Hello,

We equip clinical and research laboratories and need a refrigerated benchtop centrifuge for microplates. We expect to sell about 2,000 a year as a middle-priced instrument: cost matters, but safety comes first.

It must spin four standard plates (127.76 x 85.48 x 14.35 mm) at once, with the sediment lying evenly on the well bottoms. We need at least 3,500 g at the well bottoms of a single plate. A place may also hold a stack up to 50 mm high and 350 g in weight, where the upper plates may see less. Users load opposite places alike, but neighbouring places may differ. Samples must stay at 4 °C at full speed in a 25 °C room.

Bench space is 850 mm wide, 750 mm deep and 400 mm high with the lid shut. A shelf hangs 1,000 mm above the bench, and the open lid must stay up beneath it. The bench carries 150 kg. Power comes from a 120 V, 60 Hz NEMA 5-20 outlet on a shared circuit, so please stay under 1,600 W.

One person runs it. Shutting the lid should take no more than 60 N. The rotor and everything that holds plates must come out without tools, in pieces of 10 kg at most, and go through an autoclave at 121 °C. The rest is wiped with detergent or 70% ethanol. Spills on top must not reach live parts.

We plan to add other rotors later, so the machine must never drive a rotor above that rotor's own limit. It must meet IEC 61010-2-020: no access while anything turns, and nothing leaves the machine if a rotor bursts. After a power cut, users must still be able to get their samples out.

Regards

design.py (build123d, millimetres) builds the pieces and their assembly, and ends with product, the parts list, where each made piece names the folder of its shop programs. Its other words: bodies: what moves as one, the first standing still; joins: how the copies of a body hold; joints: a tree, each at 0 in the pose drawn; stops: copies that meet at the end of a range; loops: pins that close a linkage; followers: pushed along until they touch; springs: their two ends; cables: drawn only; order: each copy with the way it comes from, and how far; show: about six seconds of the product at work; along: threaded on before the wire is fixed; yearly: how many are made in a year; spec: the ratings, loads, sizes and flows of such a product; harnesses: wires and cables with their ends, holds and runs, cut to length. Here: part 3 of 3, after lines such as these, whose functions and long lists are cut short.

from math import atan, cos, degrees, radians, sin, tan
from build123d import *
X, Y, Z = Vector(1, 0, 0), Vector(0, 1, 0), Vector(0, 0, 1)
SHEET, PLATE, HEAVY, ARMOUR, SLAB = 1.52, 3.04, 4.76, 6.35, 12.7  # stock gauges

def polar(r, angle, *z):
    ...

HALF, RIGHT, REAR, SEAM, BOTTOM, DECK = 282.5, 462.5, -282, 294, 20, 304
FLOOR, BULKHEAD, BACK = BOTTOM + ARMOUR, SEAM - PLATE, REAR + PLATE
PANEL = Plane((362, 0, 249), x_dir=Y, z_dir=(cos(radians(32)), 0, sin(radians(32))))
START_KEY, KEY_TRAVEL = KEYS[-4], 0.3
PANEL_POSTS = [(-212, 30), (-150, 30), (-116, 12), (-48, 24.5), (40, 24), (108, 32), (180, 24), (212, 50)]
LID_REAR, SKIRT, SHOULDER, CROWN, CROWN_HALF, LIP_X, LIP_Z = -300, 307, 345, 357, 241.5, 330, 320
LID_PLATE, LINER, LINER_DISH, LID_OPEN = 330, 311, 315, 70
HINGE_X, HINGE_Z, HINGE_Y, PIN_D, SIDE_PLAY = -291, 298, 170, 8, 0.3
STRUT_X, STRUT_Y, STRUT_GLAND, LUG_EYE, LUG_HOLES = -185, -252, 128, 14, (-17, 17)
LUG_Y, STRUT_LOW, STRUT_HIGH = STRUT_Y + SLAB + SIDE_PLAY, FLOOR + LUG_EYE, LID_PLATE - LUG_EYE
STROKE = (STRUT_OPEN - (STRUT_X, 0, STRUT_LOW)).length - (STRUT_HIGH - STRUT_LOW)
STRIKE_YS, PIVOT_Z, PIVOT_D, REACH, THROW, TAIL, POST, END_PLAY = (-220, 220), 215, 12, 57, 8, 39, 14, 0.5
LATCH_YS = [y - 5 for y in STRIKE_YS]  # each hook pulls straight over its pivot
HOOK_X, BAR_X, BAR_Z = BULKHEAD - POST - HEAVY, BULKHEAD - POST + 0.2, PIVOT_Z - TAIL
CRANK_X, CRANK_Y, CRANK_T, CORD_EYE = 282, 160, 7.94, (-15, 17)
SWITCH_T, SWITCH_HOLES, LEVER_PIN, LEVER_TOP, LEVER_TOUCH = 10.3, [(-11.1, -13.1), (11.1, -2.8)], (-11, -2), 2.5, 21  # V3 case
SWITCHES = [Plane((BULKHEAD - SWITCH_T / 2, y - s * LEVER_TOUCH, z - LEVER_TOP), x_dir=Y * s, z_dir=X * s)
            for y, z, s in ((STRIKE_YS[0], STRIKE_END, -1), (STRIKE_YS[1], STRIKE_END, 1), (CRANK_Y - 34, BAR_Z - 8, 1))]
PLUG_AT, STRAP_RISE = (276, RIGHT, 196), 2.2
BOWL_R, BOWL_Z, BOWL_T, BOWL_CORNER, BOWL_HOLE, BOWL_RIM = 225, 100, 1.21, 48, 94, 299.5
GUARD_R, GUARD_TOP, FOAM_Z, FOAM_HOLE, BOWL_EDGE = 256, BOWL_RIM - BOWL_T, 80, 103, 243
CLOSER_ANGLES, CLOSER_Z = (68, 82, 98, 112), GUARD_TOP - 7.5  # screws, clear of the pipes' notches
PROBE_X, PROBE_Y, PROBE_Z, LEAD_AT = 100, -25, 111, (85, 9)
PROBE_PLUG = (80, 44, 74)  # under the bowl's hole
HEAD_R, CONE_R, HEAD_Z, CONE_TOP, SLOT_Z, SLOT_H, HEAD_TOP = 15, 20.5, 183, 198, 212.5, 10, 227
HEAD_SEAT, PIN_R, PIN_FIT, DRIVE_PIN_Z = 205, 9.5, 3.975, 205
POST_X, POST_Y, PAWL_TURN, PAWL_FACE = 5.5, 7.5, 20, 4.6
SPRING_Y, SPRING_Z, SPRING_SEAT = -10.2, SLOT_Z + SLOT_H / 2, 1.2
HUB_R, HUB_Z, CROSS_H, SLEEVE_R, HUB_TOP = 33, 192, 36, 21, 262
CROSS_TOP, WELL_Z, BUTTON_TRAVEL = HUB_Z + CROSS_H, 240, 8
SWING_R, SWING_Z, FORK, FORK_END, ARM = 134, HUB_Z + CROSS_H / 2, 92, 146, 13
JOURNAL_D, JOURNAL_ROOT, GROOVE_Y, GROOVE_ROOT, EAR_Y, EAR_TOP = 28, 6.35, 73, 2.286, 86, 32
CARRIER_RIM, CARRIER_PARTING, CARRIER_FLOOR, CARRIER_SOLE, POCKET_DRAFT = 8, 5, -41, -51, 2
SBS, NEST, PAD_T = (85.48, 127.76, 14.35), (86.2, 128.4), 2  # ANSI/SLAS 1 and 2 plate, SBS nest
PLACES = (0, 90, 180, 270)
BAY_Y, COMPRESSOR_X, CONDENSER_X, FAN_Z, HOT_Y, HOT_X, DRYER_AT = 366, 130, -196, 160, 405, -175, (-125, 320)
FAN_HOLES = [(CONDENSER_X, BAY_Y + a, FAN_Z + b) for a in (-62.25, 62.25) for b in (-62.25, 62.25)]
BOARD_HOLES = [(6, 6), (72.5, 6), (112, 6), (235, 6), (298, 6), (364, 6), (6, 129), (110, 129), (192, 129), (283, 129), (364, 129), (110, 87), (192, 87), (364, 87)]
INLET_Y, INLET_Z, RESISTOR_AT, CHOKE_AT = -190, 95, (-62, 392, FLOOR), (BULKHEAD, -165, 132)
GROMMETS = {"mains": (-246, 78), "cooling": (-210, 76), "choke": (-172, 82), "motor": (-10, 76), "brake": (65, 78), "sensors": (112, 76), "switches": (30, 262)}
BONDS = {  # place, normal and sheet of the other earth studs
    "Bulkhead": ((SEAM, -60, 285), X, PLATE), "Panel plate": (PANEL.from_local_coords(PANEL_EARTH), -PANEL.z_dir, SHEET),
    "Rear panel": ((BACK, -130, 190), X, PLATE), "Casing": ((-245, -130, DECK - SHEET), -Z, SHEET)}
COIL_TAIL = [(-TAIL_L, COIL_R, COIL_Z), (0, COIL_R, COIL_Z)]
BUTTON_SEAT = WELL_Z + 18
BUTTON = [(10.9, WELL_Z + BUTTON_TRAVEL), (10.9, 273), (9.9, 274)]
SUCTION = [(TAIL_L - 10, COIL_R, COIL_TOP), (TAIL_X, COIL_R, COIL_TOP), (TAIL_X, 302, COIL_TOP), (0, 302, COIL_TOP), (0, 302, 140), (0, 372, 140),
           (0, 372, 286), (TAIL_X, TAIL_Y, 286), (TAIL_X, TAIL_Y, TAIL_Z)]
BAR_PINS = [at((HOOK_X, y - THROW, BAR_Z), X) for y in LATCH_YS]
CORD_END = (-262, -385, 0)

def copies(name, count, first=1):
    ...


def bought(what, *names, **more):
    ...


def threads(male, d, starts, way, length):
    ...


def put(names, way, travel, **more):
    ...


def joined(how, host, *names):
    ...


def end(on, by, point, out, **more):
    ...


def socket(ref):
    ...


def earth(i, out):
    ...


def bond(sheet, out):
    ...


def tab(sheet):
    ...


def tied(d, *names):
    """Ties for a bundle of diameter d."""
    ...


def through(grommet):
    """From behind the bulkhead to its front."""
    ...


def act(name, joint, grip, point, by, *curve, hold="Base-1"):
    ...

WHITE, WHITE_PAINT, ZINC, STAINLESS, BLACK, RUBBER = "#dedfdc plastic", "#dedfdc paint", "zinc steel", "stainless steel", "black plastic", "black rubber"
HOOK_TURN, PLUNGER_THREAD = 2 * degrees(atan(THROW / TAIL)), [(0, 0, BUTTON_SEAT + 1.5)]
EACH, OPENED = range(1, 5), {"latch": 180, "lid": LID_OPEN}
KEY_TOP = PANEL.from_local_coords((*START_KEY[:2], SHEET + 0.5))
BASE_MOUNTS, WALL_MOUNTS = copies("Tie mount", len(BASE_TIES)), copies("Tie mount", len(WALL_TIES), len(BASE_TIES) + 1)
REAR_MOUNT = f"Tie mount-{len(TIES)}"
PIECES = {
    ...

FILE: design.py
    **bought("hermetic compressor 120 V 450 W with start relay, overload cut-out and sleeved rubber grommets", "Compressor", material="steel", finish="black paint", grams=10500),
    **bought("finned copper-tube condenser 150 x 262 x 66 with fan shroud", "Condenser", material="copper", finish="aluminium", grams=1900,
             threads=threads(False, 4, FAN_HOLES, -X, 6)),
    **bought("fan 120 V 20 W, 140 x 38", "Fan", material="PBT", finish=BLACK, grams=600),
    **bought("copper filter dryer 19 x 106", "Dryer", material="copper", finish="copper", grams=45),
    **bought("copper solder reducer 6.3 to 2", "Reducer", material="copper", finish="copper"),
    **bought("self-adhesive closed-cell foam tape, wound 6 thick", "Lagging", material="foam", finish=RUBBER),
    **bought("line choke 2 mH 12 A, EI 66", "Line choke", material="steel", finish="black paint", grams=800),
    **bought("aluminium-housed brake resistor 100 ohm, size 200, intermittent duty", "Brake resistor", material="aluminium", finish="aluminium", grams=475),
    **bought("power entry module C20 120 V with mains filter and 20 A circuit breaker switch", "Mains inlet", "Mains rocker", material="PA6", finish=BLACK),
    **bought("cord connector C19", "Cord connector", material="PVC", finish=BLACK),
    **bought("mains plug NEMA 5-20P", "Mains plug", material="PVC", finish=BLACK),
    **bought("96-well microplate, ANSI/SLAS", "Microplate", material="PP", finish="white plastic", grams=60, prop=True),
    **bought("hexagon spacer M6 x 35, male-female", "Spacer", material="steel", finish=ZINC,
             threads=threads(True, 6, [(0, 0, 0)], -Z, 6) + threads(False, 6, [(0, 0, BULKHEAD - GUARD_R)], -Z, 14)),
    **bought("graphic LCD module 5 V 0.5 W with backlight, window 155 x 28", "Display", material="glass", finish="#9aa79f plastic", grams=70),
    **bought("snap-in hole plug 10", "Release plug", material="PA6", finish=WHITE, flexible=True),
    **bought("rubber grommet 16 x 11", "Grommet", material="rubber", finish=RUBBER),
    **bought("self-adhesive cable tie mount 19 x 19", "Tie mount", material="PA6", finish="white plastic"),
}

ORDER = [  # threads in the drive, rotor, hinges and latch that have no lock nut get thread locker
    {"put": ["Base-1"]},
    put(copies("Earth stud", 4) + copies("Resistor nut", 4), -Z, 30),
    put(copies("Foot", 4), -Z, 30),
    put(["Strut lug-1", "Brake resistor-1", "Condenser-1", "Compressor-1"], Z, 300),
    put(copies("Lug screw", 2), -Z, 30),
    put(copies("Resistor screw", 4) + copies("Compressor screw", 4) + copies("Condenser screw", 2), Z, 300),
    put(copies("Motor mount", 3) + BASE_MOUNTS, Z, 300),
    put(copies("Base nut", 3, 5), -Z, 30),
    {"group": "motor", "steps": [
        {"put": ["Motor-1", "Motor shaft-1"]}, put("Imbalance sensor-1", X, 30), put(copies("Sensor screw", 2), X, 30)]},
    put("@motor", Z, 300),
    put(copies("Mount nut", 3) + ["Earth nut-2"], Z, 300),
    {"group": "chamber", "steps": [
        {"put": ["Guard ring-1"]}, put(copies("Guard lug", 4), -Z, 30), put("Guard lip-1", Z, 30),
        {"group": "bowl", "steps": [{"put": ["Bowl-1"]}, put("Evaporator-2", -Z, 220), put("Evaporator-1", -Z, 220), put("Reducer-1", -X, 220),
                                    put("Capillary-1", -X, 220), put("Dryer-1", -Z, 80), put("Suction pipe-1", X, 260),
                                    {"put": ["Guard closer-1"], "path": [Y * 30, Z * 60]}]},
        put("@bowl", Z, 300),
        *[put(f"Closer screw-{i}", Vector(*polar(1, a, 0)), 30) for i, a in enumerate(CLOSER_ANGLES, 1)],
        {"put": ["Insulation-1"], "in_place": "poured"}]},
    put("@chamber", Z, 300),
    put(copies("Guard screw", 4), Z, 300),
    put(copies("Base nut", 4), -Z, 30),
    put("Discharge pipe-1", Z, 200),
    {"put": ["Lagging-1"], "in_place": "wound"},
    put("Fan-1", Y, 170),
    {"put": copies("Fan screw", 4), "path": [X * 45, Y * 170]},
    {"group": "boot", "steps": [{"put": ["Probe holder-1"]}, put("Probe-1", -Y, 30), put("Motor boot-1", -Z, 60)]},
    put("@boot", Z, 220),
    put("Motor cap-1", Z, 200),
    put(copies("Cap screw", 3), Z, 200),
    {"group": "head", "steps": [  # the pawls keep the screw captive; pressed in, they let its key pass
        {"put": ["Drive head-1"]}, put("Head screw-1", Z, 50), put("Pawl-1", X, 30), put("Pawl-2", -X, 30),
        put(copies("Drive pin", 2), Z, 40), put("Pawl spring-1", -Y, 20), put("Pawl spring-2", Y, 20)]},
    put("@head", Z, 150),
    put(["Gas spring-1", "Gas spring rod-1"], Z, 300),
    put("Hinge pin-3", Y, 40),
    put("Hinge clip-3", -X, 20),
    {"group": "front", "steps": [
        {"put": ["Bulkhead-1"]},
        put(copies("Board standoff", len(BOARD_HOLES)) + ["Bonding stud-1"], -X, 30),
        put(copies("Grommet", len(GROMMETS)) + copies("Choke nut", 2) + WALL_MOUNTS[:2], X, 30),
        put(WALL_MOUNTS[2:] + ["Line choke-1"], -X, 30),
        put(["Gearmotor-1", "Gearmotor shaft-1"], X, 40),
        put(copies("Gearmotor screw", 2) + copies("Choke screw", 2), -X, 70),
        *[put([f"Switch-{i}", f"Switch lever-{i}"], -X, 30) for i in (1, 2, 3)],
        put(copies("Switch screw", 6), -X, 30),
        {"group": "crank", "steps": [{"put": ["Crank-1"]}, put("Crank pin-1", -X, 20)]},
        put("@crank", -X, 30),
        put("Set screw-1", Y, 20),
        put(copies("Pivot bush", 2), -X, 30),
        {"group": "hooks", "steps": [{"put": ["Latch bar-1"]}, put(copies("Hook", 2), -X, 20), put(copies("Bar pin", 2), -X, 20), put(copies("Bar clip", 2), -Z, 20)]},
        put("@hooks", -X, 30),
        put(copies("Pivot washer", 2), -X, 30),
        put(copies("Pivot screw", 2), -X, 50),
        put(copies("Pivot nut", 2), X, 50),
        put("Heat bar-1", X, 50),
        put("Thermal pad-1", X, 50),
        put("Main board-1", X, 50),
        put(copies("Board screw", len(BOARD_HOLES)), X, 50),
        put("Narrow cover-1", X, 80),
        put(copies("Cover screw", 4, 3), -X, 40)]},
    put("Spacer-1", X, 50),
    put("@front", X, 100),
    put(copies("Bulkhead screw", 5) + ["Bonding nut-1"], X, 80),
    {"group": "rear", "steps": [
        {"put": ["Rear panel-1"]}, put(copies("Hinge knuckle", 2) + ["Bonding stud-3"], -X, 30), put(copies("Knuckle screw", 4) + [REAR_MOUNT], X, 40),
        put(["Mains inlet-1", "Mains rocker-1"], -X, 60), put(copies("Inlet screw", 2), -X, 30)]},
    put("@rear", -X, 80),
    put(copies("Rear screw", 5), -X, 40),
    put(["Earth nut-1", "Earth nut-3", "Earth nut-4"], Z, 300),
    {"put": ["Bonding nut-3"], "path": [X * 25, Z * 130]},
    {"group": "console", "steps": [
        {"put": ["Panel plate-1"]},
        put(copies("Panel standoff", len(PANEL_POSTS)) + copies("Panel stud", 4) + ["Bonding stud-2"], PANEL.z_dir, 30),
        put("Earth tab-1", -PANEL.z_dir, 30),
        put("Bonding nut-2", -PANEL.z_dir, 30),
        {"group": "display", "steps": [{"put": ["Panel board-1"]}, put("Display-1", PANEL.z_dir, 30), put(["Start switch-1", "Start switch stem-1"], PANEL.z_dir, 30)]},
        put("@display", -PANEL.z_dir, 30),
        put(copies("Panel screw", len(PANEL_POSTS)), -PANEL.z_dir, 30),
        put("Key film-1", PANEL.z_dir, 30),
        put("Display pane-1", PANEL.z_dir, 30),
        put("Wide cover-1", -PANEL.z_dir, 80),
        put(copies("Panel nut", 4), -PANEL.z_dir, 90)]},
    {"put": ["@console"], "path": [Z * -4, X * 100]},
    put(copies("Cover screw", 2), -X, 30),
    {"group": "casing", "steps": [
        {"put": ["Casing-1"]}, put(copies("Strap nut", 2), -Y, 30), {"put": ["Slit seal-1"], "in_place": "poured"},
        put(["Bay cap-1", "Bonding stud-4"], Z, 40), put(copies("Bay screw", 4) + ["Earth tab-2"], -Z, 300),
        put("Bonding nut-4", -Z, 300)]},
    {"put": ["@casing"], "path": [Z * 8, X * -3, Z * 320]},
    put(copies("Casing screw", 3), -Y, 30), put(copies("Casing screw", 3, 4) + ["Release plug-1"], Y, 30),
    put("Release strap-1", Y, 30), put(copies("Strap screw", 2), Y, 30),
    put(copies("Deck screw", 3) + ["Lid seal-1", "Strut collar-1"], Z, 60),
    {"put": ["Sill-1"], "path": [Vector(-8, 0, 2.5), Z * 60]},
    {"group": "rotor", "steps": [  # balanced as a whole on its own cone, to G2.5
        {"put": ["Rotor cross-1"]}, put("Hub sleeve-1", -Z, 40), put(copies("Rotor magnet", 2), -Z, 20),
        {"group": "knob", "steps": [{"put": ["Hub cap-1"]}, put("Plunger-1", -Z, 50), put("Button spring-1", Z, 40), put("Button-1", Z, 40)]},
        put("@knob", Z, 40), put(copies("Hub screw", 4), Z, 100)]},
    put("@rotor", Z, 160),  # its cone folds the pawls in
    put(copies("Carrier", 4), Z, 200),
    *[step for i in EACH for step in ({"group": f"tray {i}", "steps": [{"put": [f"Tray-{i}"]}, put(f"Pad-{i}", Z, 90)]}, put(f"@tray {i}", Z, 200))],
    put(copies("Microplate", 4), Z, 200),
    {"group": "lid", "steps": [
        {"put": ["Lid plate-1"]},
        put(["Lid ring-1", "Hinge arm-1", "Hinge arm-2", "Strut lug-2", "Strike-1", "Strike-2"], -Z, 30),
        put(copies("Plate screw", 6) + copies("Strike screw", 4), Z, 30),
        put("Lid skin-1", Z, 60),
        put("Lid foam-1", -Z, 320),
        put("Lid liner-1", -Z, 320),
        put(copies("Lid screw", 6), -Z, 330),
        put("Port-1", Z, 60)]},
    put("@lid", Z, 350),  # the lid is pinned on while it stands open, with its spring at full length and the latch run open
    put("Hinge pin-1", -Y, 130), put("Hinge pin-2", Y, 130), put("Hinge pin-4", Y, 40),
    put(copies("Hinge clip", 2), -Z, 30),
    put("Hinge clip-4", -X, 20),
    put("Cord connector-1", -X, 40),
    put("Mains plug-1", Z, 40),
]

JOINTS = [
    {"name": "latch", "type": "hinge", "on": "frame", "moves": "crank", "at": [CRANK_X, CRANK_Y, BAR_Z], "axis": -X, "range": [0, 180],
     "holds_by": ["Gearmotor-1", "Gearmotor shaft-1"]},  # no brake: the crank rests at dead centre, where the gears' friction keeps it
    *[{"name": f"hook {i}", "type": "hinge", "on": "frame", "moves": f"hook {i}", "at": [HOOK_X, y, PIVOT_Z], "axis": X, "range": [0, HOOK_TURN]}
      for i, y in enumerate(LATCH_YS, 1)],
    {"name": "bar", "type": "hinge", "on": "hook 1", "moves": "bar", "at": BAR_PINS[0].position, "axis": X, "range": [-HOOK_TURN, 0]},
    {"name": "lid", "type": "hinge", "on": "frame", "moves": "lid", "at": [HINGE_X, 0, HINGE_Z], "axis": -Y, "range": [0, LID_OPEN], "after": {"latch": 180}},
    {"name": "strut", "type": "hinge", "on": "frame", "moves": "gas rod", "at": [STRUT_X, STRUT_Y, STRUT_LOW], "axis": -Y, "range": [0, 14]},
    {"name": "stroke", "type": "slide", "on": "gas rod", "moves": "gas cylinder", "at": [STRUT_X, STRUT_Y, STRUT_GLAND], "axis": Z, "range": [0, STROKE]},
    {"name": "spin", "type": "hinge", "on": "frame", "moves": "spindle", "at": [0, 0, HEAD_Z], "axis": Z},
    {"name": "rotor", "type": "slide", "on": "spindle", "moves": "rotor", "at": [0, 0, HUB_Z], "axis": Z, "range": [0, 55], "comes_out": True, "holds_by": "hand",
     "after": OPENED | {"button": BUTTON_TRAVEL}},
    {"name": "button", "type": "slide", "on": "rotor", "moves": "button", "at": [0, 0, HUB_TOP], "axis": -Z, "range": [0, BUTTON_TRAVEL], "after": OPENED},
    *[{"name": f"pawl {i}", "type": "hinge", "on": "spindle", "moves": f"pawl {i}", "at": [s * PIN_R, 0, SPRING_Z], "axis": -Z, "range": [-4, PAWL_TURN + 1]}
      for i, s in ((1, 1), (2, -1))],
    *[{"name": f"carrier {i}", "type": "turn-slide", "on": "rotor", "moves": f"carrier {i}", "at": polar(SWING_R, a, SWING_Z), "axis": Z,
       "about": polar(1, a - 90, 0), "range": {"slide": [0, 70], "turn": [0, 90]}, "comes_out": True, "after": OPENED,
       "holds_by": "load"} for i, a in zip(EACH, PLACES)],  # a hand lifts them out under the open lid; the spin swings them under the shut one
    *[{"name": f"tray {i}", "type": "slide", "on": f"carrier {i}", "moves": f"tray {i}", "at": polar(SWING_R, a, SWING_Z + CARRIER_FLOOR), "axis": Z,
       "range": [0, 70], "comes_out": True, "lifts_off": True, "after": OPENED} for i, a in zip(EACH, PLACES)],
    *[{"name": f"plate {i}", "type": "slide", "on": f"tray {i}", "moves": f"plate {i}", "at": polar(SWING_R, a, SWING_Z + CARRIER_FLOOR), "axis": Z,
       "range": [0, 35], "loose": True, "after": OPENED} for i, a in zip(EACH, PLACES)],
    *[{"name": f"switch {i}", "type": "hinge", "on": "frame", "moves": f"switch {i}", "at": place.from_local_coords(LEVER_PIN), "axis": place.z_dir, "range": [0, 10]}
      for i, place in enumerate(SWITCHES, 1)],
    {"name": "key", "type": "slide", "on": "frame", "moves": "key", "at": KEY_TOP, "axis": -PANEL.z_dir, "range": [0, KEY_TRAVEL]},  # one of 29 like keys
    {"name": "power", "type": "hinge", "on": "frame", "moves": "rocker", "at": [REAR, INLET_Y, INLET_Z + 34], "axis": Z, "range": [0, 22],
     "holds_by": ["Mains inlet-1", "Mains rocker-1"]},
]

HARNESSES = [
    {"name": "Cord",
     "ends": {"inlet": end("Mains inlet-1", "C19", (REAR - 51, INLET_Y, INLET_Z), -X, drawn="Cord connector-1"),
              "wall": end("Mains plug-1", "mould", Z * 13 + CORD_END, Y)},
     "runs": [["inlet", 300, (-372, -232, 66), (-295, -305, 22), "wall"]],
     "cables": [{"kind": "3x2.5 cable", "d": 8.5, "from": "wall", "to": "inlet", "cores": [
         ["L", "1", "1", "black", 15], ["N", "2", "2", "white", 15], ["PE", "3", "3", "green-yellow", 0]]}]},
    {"name": "Mains", "after": "@rear",
     "ends": {"inlet": end("Mains inlet-1", "spade 6.3", (REAR + 40, INLET_Y, INLET_Z + 15), X, row=-Z, pitch=12), "board": socket("J1"), "earth": earth(1, -X)},
     "holds": tied(7, "floor1", "rim1", "rim2", "rim3"),
     "runs": [["inlet", 145, (-185, -210, 80), "floor1", 135, "rim1", 130, "rim2", 125, "rim3", 115, *through("mains"), "board"],
              ["inlet", 135, (-222, -175, 85), "earth"]],
     "wires": [["L", "inlet.1", "board.1", "AWG14 600 V black", 15], ["N", "inlet.2", "board.2", "AWG14 600 V white", 15],
               ["PE", "inlet.3", "earth.1", "AWG14 600 V green-yellow"]]},
    {"name": "Housing earth", "after": "@rear",
     "ends": {"base": earth(4, -Y), "rear": bond("Rear panel", -Y), "casing": tab("Casing")},
     "holds": tied(3, "back"),
     "runs": [["base", 110, "back", 95, "rear"], ["rear", 200, (-255, -205, 235), "casing"]],  # a free loop, for lifting the casing
     "wires": [["PE", f"{a}.1", f"{b}.1", "AWG16 600 V green-yellow"] for a, b in (("base", "rear"), ("rear", "casing"))]},
    {"name": "Panel earth", "after": "@front",
     "ends": {"wall": bond("Bulkhead", -Y), "panel": tab("Panel plate")},
     "runs": [["wall", 130, (312, -90, 262), (312, -120, 290), "panel"]],
     "wires": [["PE", "wall.1", "panel.1", "AWG16 600 V green-yellow"]]},
    {"name": "Motor", "after": "@motor",
     "ends": {"motor": end("Motor-1", "Mini-Fit 2x2", (64, -14, 48), X, row=-Y), "board": socket("J3") | {"after": "@front"}, "earth": earth(2, -X)},
     "holds": tied(6, "floor2"),
     "runs": [["motor", 135, "floor2", 150, (255, -10, 62), *through("motor"), "board"], ["motor", 95, "earth"]],
     "wires": [*[[net, f"motor.{i}", f"board.{i}", f"AWG16 600 V {colour}", 7.7] for i, net, colour in ((1, "U", "black"), (2, "V", "brown"), (3, "W", "grey"))],
               ["PE", "motor.4", "earth.1", "AWG16 600 V green-yellow"]]},
    {"name": "Cooling bay", "after": "@front",
     "ends": {"compressor": end("Compressor-1", "spade 6.3", (185, 285, 110), X, row=-Z, pitch=12), "earth": earth(3, X),
              "fan": end("Fan-1", "spade 2.8", (CONDENSER_X + 19, BAY_Y - 69.5, FAN_Z), -Y, row=X, pitch=8),
              "resistor": end("Brake resistor-1", "lead", Vector(0, -45, 16) + RESISTOR_AT, -Y, row=X, pitch=10), "board": socket("J2"), "brake": socket("J4")},
     "holds": tied(6, "cool1", "cool2", "cool3", "cool4", "floor6", "floor7") | tied(4, "floor5"),
     "runs": [["compressor", 135, (255, 268, 100), "cool4", 95, "cool3", 115, "cool2", 138, "cool1", 170, (268, -175, 66), *through("cooling"), "board"],
              ["compressor", 130, (250, 275, 60), "earth"], ["cool3", 135, (272, 85, 92), *through("brake"), "brake"],
              ["fan", 170, (-175, 262, 100), "floor5", 140, "floor6", 142, "floor7", 180, (205, 248, 66), (260, 245, 80), "cool4"],
              ["resistor", 125, (-55, 295, 38), "floor6"]],
     "wires": [["N", "board.1", "compressor.1", "AWG16 600 V white", 6], ["COOL", "board.3", "compressor.2", "AWG16 600 V black", 6],
               ["PE", "compressor.3", "earth.1", "AWG16 600 V green-yellow"],
               ["N", "board.1", "fan.1", "AWG20 600 V white", 0.2], ["FUSED", "board.2", "fan.2", "AWG20 600 V brown", 0.2],  # the fan runs whenever the machine is on
               *[[net, f"brake.{i}", f"resistor.{i}", "AWG18 600 V red", 2] for i, net in enumerate(("BRAKE", "DC_P"), 1)]]},
    {"name": "Choke", "after": "Main board-1",
     "ends": {"choke": end("Line choke-1", "lead", Vector(-30, -7, -25) + CHOKE_AT, -Z, row=Y, pitch=5), "board": socket("J9")},
     "runs": [["choke", 85, *through("choke"), "board"]],
     "wires": [[net, f"board.{i}", f"choke.{i}", "AWG16 600 V black", 10] for i, net in enumerate(("DRIVE", "CHOKED"), 1)]},
    {"name": "Sensors", "after": "@motor",
     "ends": {"motor": end("Motor-1", "Micro-Fit 2x3", (64, 14, 46), X, row=Y), "shake": end("Imbalance sensor-1", "JST PH 3", (72, 10, 68), X, row=Y),
              "probe": {"by": "JST SM 2", "at": PROBE_PLUG, "out": X, "mates": "Probe.plug"},
              "board": socket("J7") | {"after": "@front", "fitted_in_place": True}},
     "holds": tied(5.5, "floor3", "floor4", "riser1", "riser2"),
     "runs": [{"via": ["floor3", 75, "floor4", 150, *through("sensors"), "riser1", 72, "riser2", 110, (322, 108, 236), "board"], "cover": "braid"},
              ["motor", 110, "floor3"], ["shake", 120, "floor3"], ["probe", 90, "floor3"]],
     "wires": [[net, pin, f"board.{i}", f"AWG26 {colour}", 0.02] for i, (net, pin, colour) in enumerate((
         ("+5V", "motor.1", "red"), ("GND", "motor.2", "black"), ("TACHO", "motor.3", "yellow"),
         ("+5V", "motor.4", "red"), ("GND", "motor.5", "black"), ("CODE", "motor.6", "blue"),
         ("+5V", "shake.1", "red"), ("GND", "shake.2", "black"), ("SHAKE", "shake.3", "orange"),
         ("PROBE", "probe.1", "white"), ("GND", "probe.2", "black")), 1)]},

    {"name": "Probe", "after": "@boot",
     "ends": {"probe": end("Probe-1", "lead", (PROBE_X, PROBE_Y + 7, PROBE_Z), Y, row=Z, pitch=1.2),
              "plug": {"by": "JST SM 2", "at": PROBE_PLUG, "out": -X, "mates": "Sensors.probe", "fitted_in_place": True}},
     "holds": {"boot": {"by": "Motor boot-1", "at": (*LEAD_AT, BOWL_Z + 3), "along": Z}},
     "runs": [{"via": ["probe", 44, (98, 0, 114), (87, 8, 112), "boot", 85, (*LEAD_AT, 92), (66, 22, 86), (55, 36, 84), "plug"], "cover": "shrink"}],
     "wires": [[net, f"probe.{i}", f"plug.{i}", "AWG28 PTFE black", 0.02] for i, net in enumerate(("PROBE", "GND"), 1)]},
    {"name": "Switches", "after": "Main board-1",
     "ends": {**{f"s{i}": end(f"Switch-{i}", "spade 4.8", place.from_local_coords((-13.9, -8)), -place.x_dir, row=Z, pitch=8)
                 for i, place in enumerate(SWITCHES, 1)}, "board": socket("J6") | {"fitted_in_place": True}},
     "holds": tied(3, "switch1", "switch2", "switch3") | {"fork": {"at": through("switches")[0], "along": X}},
     "runs": [["s1", 79, "switch1", 140, (272, 10, 260), "fork", 80, (305, *GROMMETS["switches"]), (330, 30, 250), "board"],
              ["s2", 59, "switch2", 100, (272, 50, 260), "fork"], ["s3", 76, (286, 52, 175), "switch3", 70, (272, 35, 250), "fork"]],
     "wires": [[net, f"s{i // 2 + 1}.{i % 2 + 1}", f"board.{i + 1}", "AWG22 " + ("violet", "black")[i % 2], 0.01]
               for i, net in enumerate(("+5V", "LID_L", "LID_L", "LID", "LID", "LOCKED"))]},  # the three switches lie in series
    {"name": "Latch", "after": "Main board-1",
     "ends": {"motor": end("Gearmotor-1", "lead", (SEAM + 36, CRANK_Y - 14, BAR_Z + 22), -Y, row=X, pitch=2), "board": socket("J8")},
     "runs": [["motor", 75, (332, 105, 206), "board"]],
     "wires": [["LATCH_A", "board.1", "motor.1", "AWG22 red", 0.7], ["LATCH_B", "board.2", "motor.2", "AWG22 blue", 0.7]]},
    {"name": "Panel", "after": "@front",
     "ends": {"board": socket("J5"), "panel": {"board": "Panel board-1", "ref": "J1"}},
     "runs": [{"via": ["board", 140, (332, -80, 232), (312, -125, 260), "panel"], "cover": "twisted"}],
     "wires": [[net, f"board.{i}", f"panel.{i}", f"AWG24 {colour}", 0.15]
               for i, (net, colour) in enumerate((("+5V", "red"), ("GND", "black"), ("SHOW", "yellow"), ("KEYS", "orange")), 1)]},
]

LID_GRIP, PLATE_Z = (LIP_X, 0, LIP_Z + 3), SWING_Z + CARRIER_FLOOR + SHEET + PAD_T
ACTS = [
    act("mains switch", "power", "Mains rocker-1", (REAR - 8, INLET_Y - 9, INLET_Z + 34), ["snap action of the bought switch"], (0, 0), (10, 8), (14, 2), (22, 6)),
    act("key press", "key", "Start switch stem-1", KEY_TOP, ["metal dome of the bought switch, pressed through the film"], (0, 0.5), (0.15, 3), (0.25, 1.8), (KEY_TRAVEL, 3)),
    act("lid open", "lid", "Lid skin-1", LID_GRIP, ["Gas spring-1"], (0, -15), (35, -8), (LID_OPEN, -13)),
    act("rotor release button", "button", "Button-1", (0, 0, BUTTON[-1][1]), ["Button spring-1", *copies("Pawl spring", 2)], (0, 9), (BUTTON_TRAVEL, 29), hold="Hub cap-1"),
    act("lift", "rotor", "Hub cap-1", (0, 0, HUB_TOP - 12), [], (0, 120), (55, 120)),
    act("bucket hang", "carrier 1.slide", "Carrier-1", (SWING_R, GROOVE_Y, SWING_Z + EAR_TOP - 5), [], (70, -11), (0, -11)),
    act("bucket swing check", "carrier 1.turn", "Carrier-1", (SWING_R + 52, 0, SWING_Z - 18), [], (0, 0), (45, 3.5), (90, 5)),
    act("plate in nest", "plate 1", "Microplate-1", (SWING_R, 0, PLATE_Z + 10), [], (35, -0.6), (0, -0.6), hold="Tray-1"),
    act("tray into carrier", "tray 1", "Tray-1", (SWING_R, NEST[1] / 2 + 3, PLATE_Z + 65), [], (70, -1.6), (0, -1.6)),
    act("lid latch", "lid", "Lid skin-1", LID_GRIP, ["Gas spring-1", ["Lid liner-1", "Lid seal-1"]], (LID_OPEN, 16), (35, 13), (0.3, 21), (0, 40)),
]

product = {
    "name": "Refrigerated benchtop centrifuge with microplate rotor",
    "yearly": 2000,
    "pieces": PIECES,
    "bodies": {
        "frame": ["Base-1"],
        "lid": ["Lid skin-1", "Lid plate-1", "Lid ring-1", "Lid foam-1", "Lid liner-1", "Port-1", "Strut lug-2", "Hinge pin-4", "Hinge clip-4", *copies("Lid screw", 6),
                *copies("Hinge arm", 2), *copies("Plate screw", 6), *copies("Strike", 2), *copies("Strike screw", 4)],
        "gas rod": ["Gas spring rod-1"],
        "gas cylinder": ["Gas spring-1"],
        "crank": ["Crank-1", "Crank pin-1", "Set screw-1", "Gearmotor shaft-1"],
        **{f"hook {i}": [f"Hook-{i}"] for i in (1, 2)},
        "bar": ["Latch bar-1", *copies("Bar pin", 2), *copies("Bar clip", 2)],
        "spindle": ["Motor shaft-1", "Drive head-1", "Head screw-1", *copies("Drive pin", 2), *copies("Pawl spring", 2)],
        **{f"pawl {i}": [f"Pawl-{i}"] for i in (1, 2)},
        "rotor": ["Rotor cross-1", "Hub sleeve-1", "Hub cap-1", "Button spring-1", *copies("Hub screw", 4), *copies("Rotor magnet", 2)],
        "button": ["Button-1", "Plunger-1"],
        **{f"carrier {i}": [f"Carrier-{i}"] for i in EACH},
        **{f"tray {i}": [f"Tray-{i}", f"Pad-{i}"] for i in EACH},
        **{f"plate {i}": [f"Microplate-{i}"] for i in EACH},
        **{f"switch {i}": [f"Switch lever-{i}"] for i in (1, 2, 3)},
        "key": ["Start switch stem-1"],
        "rocker": ["Mains rocker-1"]},
    "joins": [
        *joined("weld", "Guard ring-1", "Guard lip-1", *copies("Guard lug", 4)),  # MIG fillets
        *joined("weld", "Lid plate-1", "Lid ring-1"),
        *joined("press", "Base-1", *copies("Earth stud", 4), *copies("Resistor nut", 4)),
        *[[f"Bonding stud-{i}", f"{sheet}-1", "press"] for i, sheet in enumerate(BONDS, 1)],  # painted sheets are masked there
        *joined("press", "Bulkhead-1", *copies("Board standoff", len(BOARD_HOLES)), *copies("Choke nut", 2)),
        *joined("press", "Panel plate-1", *copies("Panel standoff", len(PANEL_POSTS)), *copies("Panel stud", 4)),
        *joined("press", "Casing-1", *copies("Strap nut", 2)),
        *joined("press", "Drive head-1", "Motor shaft-1", *copies("Drive pin", 2)),  # the head screw draws the taper tight
        *joined("press", "Rotor cross-1", "Hub sleeve-1"),
        *joined("glue", "Hub sleeve-1", *copies("Rotor magnet", 2)),
        *joined("press", "Crank-1", "Crank pin-1"),
        *joined("solder", "Bowl-1", *copies("Evaporator", 2)),  # soft solder only on the bowl; all pipe joints are torch brazed
        *joined("solder", "Evaporator-1", "Evaporator-2", "Reducer-1"),  # one half's end is swaged into the other
        *joined("solder", "Suction pipe-1", "Evaporator-2", "Compressor-1"),
        *joined("glue", "Suction pipe-1", "Lagging-1"),
        *joined("solder", "Discharge pipe-1", "Compressor-1", "Condenser-1"),
        *joined("solder", "Capillary-1", "Reducer-1", "Dryer-1"),
        *joined("solder", "Condenser-1", "Dryer-1"),
        *joined("solder", "Panel board-1", "Display-1", "Start switch-1"),
        *joined("glue", "Panel board-1", "Display-1"),
        *joined("glue", "Key film-1", "Panel plate-1", "Display pane-1"),
        *joined("glue", "Casing-1", "Sill-1", "Strut collar-1", "Slit seal-1"),
        *joined("glue", "Port-1", "Lid skin-1", "Lid liner-1"),
        *joined("glue", "Lid plate-1", "Lid foam-1"),
        *[["Insulation-1", wall, "overmould"] for wall in ("Bowl-1", "Guard ring-1")],
        *joined("press", "Motor-1", "Motor boot-1"),  # stretched over the neck and squeezed under the cap
        *joined("glue", "Motor boot-1", "Probe holder-1"),
        *joined("press", "Probe holder-1", "Probe-1"),
        *joined("glue", "Base-1", *BASE_MOUNTS),
        *joined("glue", "Bulkhead-1", "Heat bar-1", "Sill-1", *WALL_MOUNTS),
        *joined("glue", "Rear panel-1", REAR_MOUNT),
        *joined("glue", "Heat bar-1", "Thermal pad-1"),
        *[[f"Pad-{i}", f"Tray-{i}", "glue"] for i in EACH],
        *joined("snap", "Casing-1", "Release plug-1", "Lid seal-1"),
        *joined("press", "Mains inlet-1", "Cord connector-1")],  # plugged in by hand and held by its contacts
    "joints": JOINTS,
    "loops": [
        {"between": ["bar", "hook 2"], "at": BAR_PINS[1].position, "axis": X},
        {"between": ["bar", "crank"], "type": "slot", "at": [BAR_X, CRANK_Y - THROW, BAR_Z], "axis": X, "along": Z},
        {"between": ["gas cylinder", "lid"], "at": [STRUT_X, STRUT_Y, STRUT_HIGH], "axis": Y}],
    "stops": [
        {"joint": "lid", "at": 0, "between": ["Lid liner-1", "Lid seal-1"]},
        {"joint": "lid", "at": LID_OPEN, "between": ["Gas spring-1", "Gas spring rod-1"]},
        *[{"joint": "latch", "at": end, "between": ["Crank pin-1", "Latch bar-1"]} for end in (0, 180)],
        {"joint": "button", "at": 0, "between": ["Plunger-1", "Hub cap-1"]},
        {"joint": "button", "at": BUTTON_TRAVEL, "between": ["Button-1", "Hub cap-1"]},
        {"joint": "rotor", "at": 0, "between": ["Hub sleeve-1", "Drive head-1"]}],
    "followers": [
        *[{"joint": f"pawl {i}", "between": [f"Pawl-{i}", "Plunger-1", "Hub sleeve-1"], "toward": -1} for i in (1, 2)],
        *[{"joint": f"switch {i}", "between": [f"Switch lever-{i}", by], "toward": 1} for i, by in enumerate(("Strike-1", "Strike-2", "Crank-1"), 1)]],
    "springs": [
        {"copy": "Gas spring-1", "from": ["frame", [STRUT_X, STRUT_Y, STRUT_LOW]], "to": ["lid", [STRUT_X, STRUT_Y, STRUT_HIGH]]},  # pushes by gas pressure
        {"copy": "Button spring-1", "from": ["rotor", [0, 0, WELL_Z]], "to": ["button", [0, 0, BUTTON_SEAT]]},
        *[{"copy": f"Pawl spring-{i}", "from": ["spindle", [-s * (POST_X + SPRING_SEAT), s * SPRING_Y, SPRING_Z]],
           "to": [f"pawl {i}", [s * (PAWL_FACE + SPRING_SEAT), s * SPRING_Y, SPRING_Z]]} for i, s in ((1, 1), (2, -1))]],
    "cables": [{"d": 1.5, "finish": "red nylon cord", "through": [  # emergency release cord, which hangs slack
        ["crank", [CRANK_X, CRANK_Y + CORD_EYE[0], BAR_Z + CORD_EYE[1]], Y], ["frame", PLUG_AT, Y]]}],
    "harnesses": HARNESSES,
    "order": ORDER,
    "show": [
        {"light": True, "seconds": 0.3},
        {"move": {"latch": 180}, "seconds": 0.4},
        {"move": {"lid": LID_OPEN}, "seconds": 1.3},
        {"move": {f"carrier {i}.turn": 90 for i in EACH} | {"spin": 360}, "seconds": 1.5},
        {"move": {f"carrier {i}.turn": 0 for i in EACH} | {"spin": 720}, "seconds": 1.5},
        {"move": {"lid": 0}, "seconds": 1},
        {"move": {"latch": 0}, "seconds": 0.4}],
    "spec": {"volts": 120, "watts": 1400, "rpm": 4500, "rcf": 3880, "range_c": [-10, 40], "grams": 116000, "size": [None, None, 360],
             "mates": [["Tray-1", "SBS nest"], ["Microplate-1", "SBS plate"], ["Microplate-1", "wells 96"]],
             "flows": [{"of": "refrigerant", "bar": 20, "in": COIL_TAIL[-1], "out": Z * 15 + SUCTION[-1], "bore": 6}],
             "wetted": copies("Microplate", 4), "meets": ["water", "ethanol"], "acts": ACTS},
}
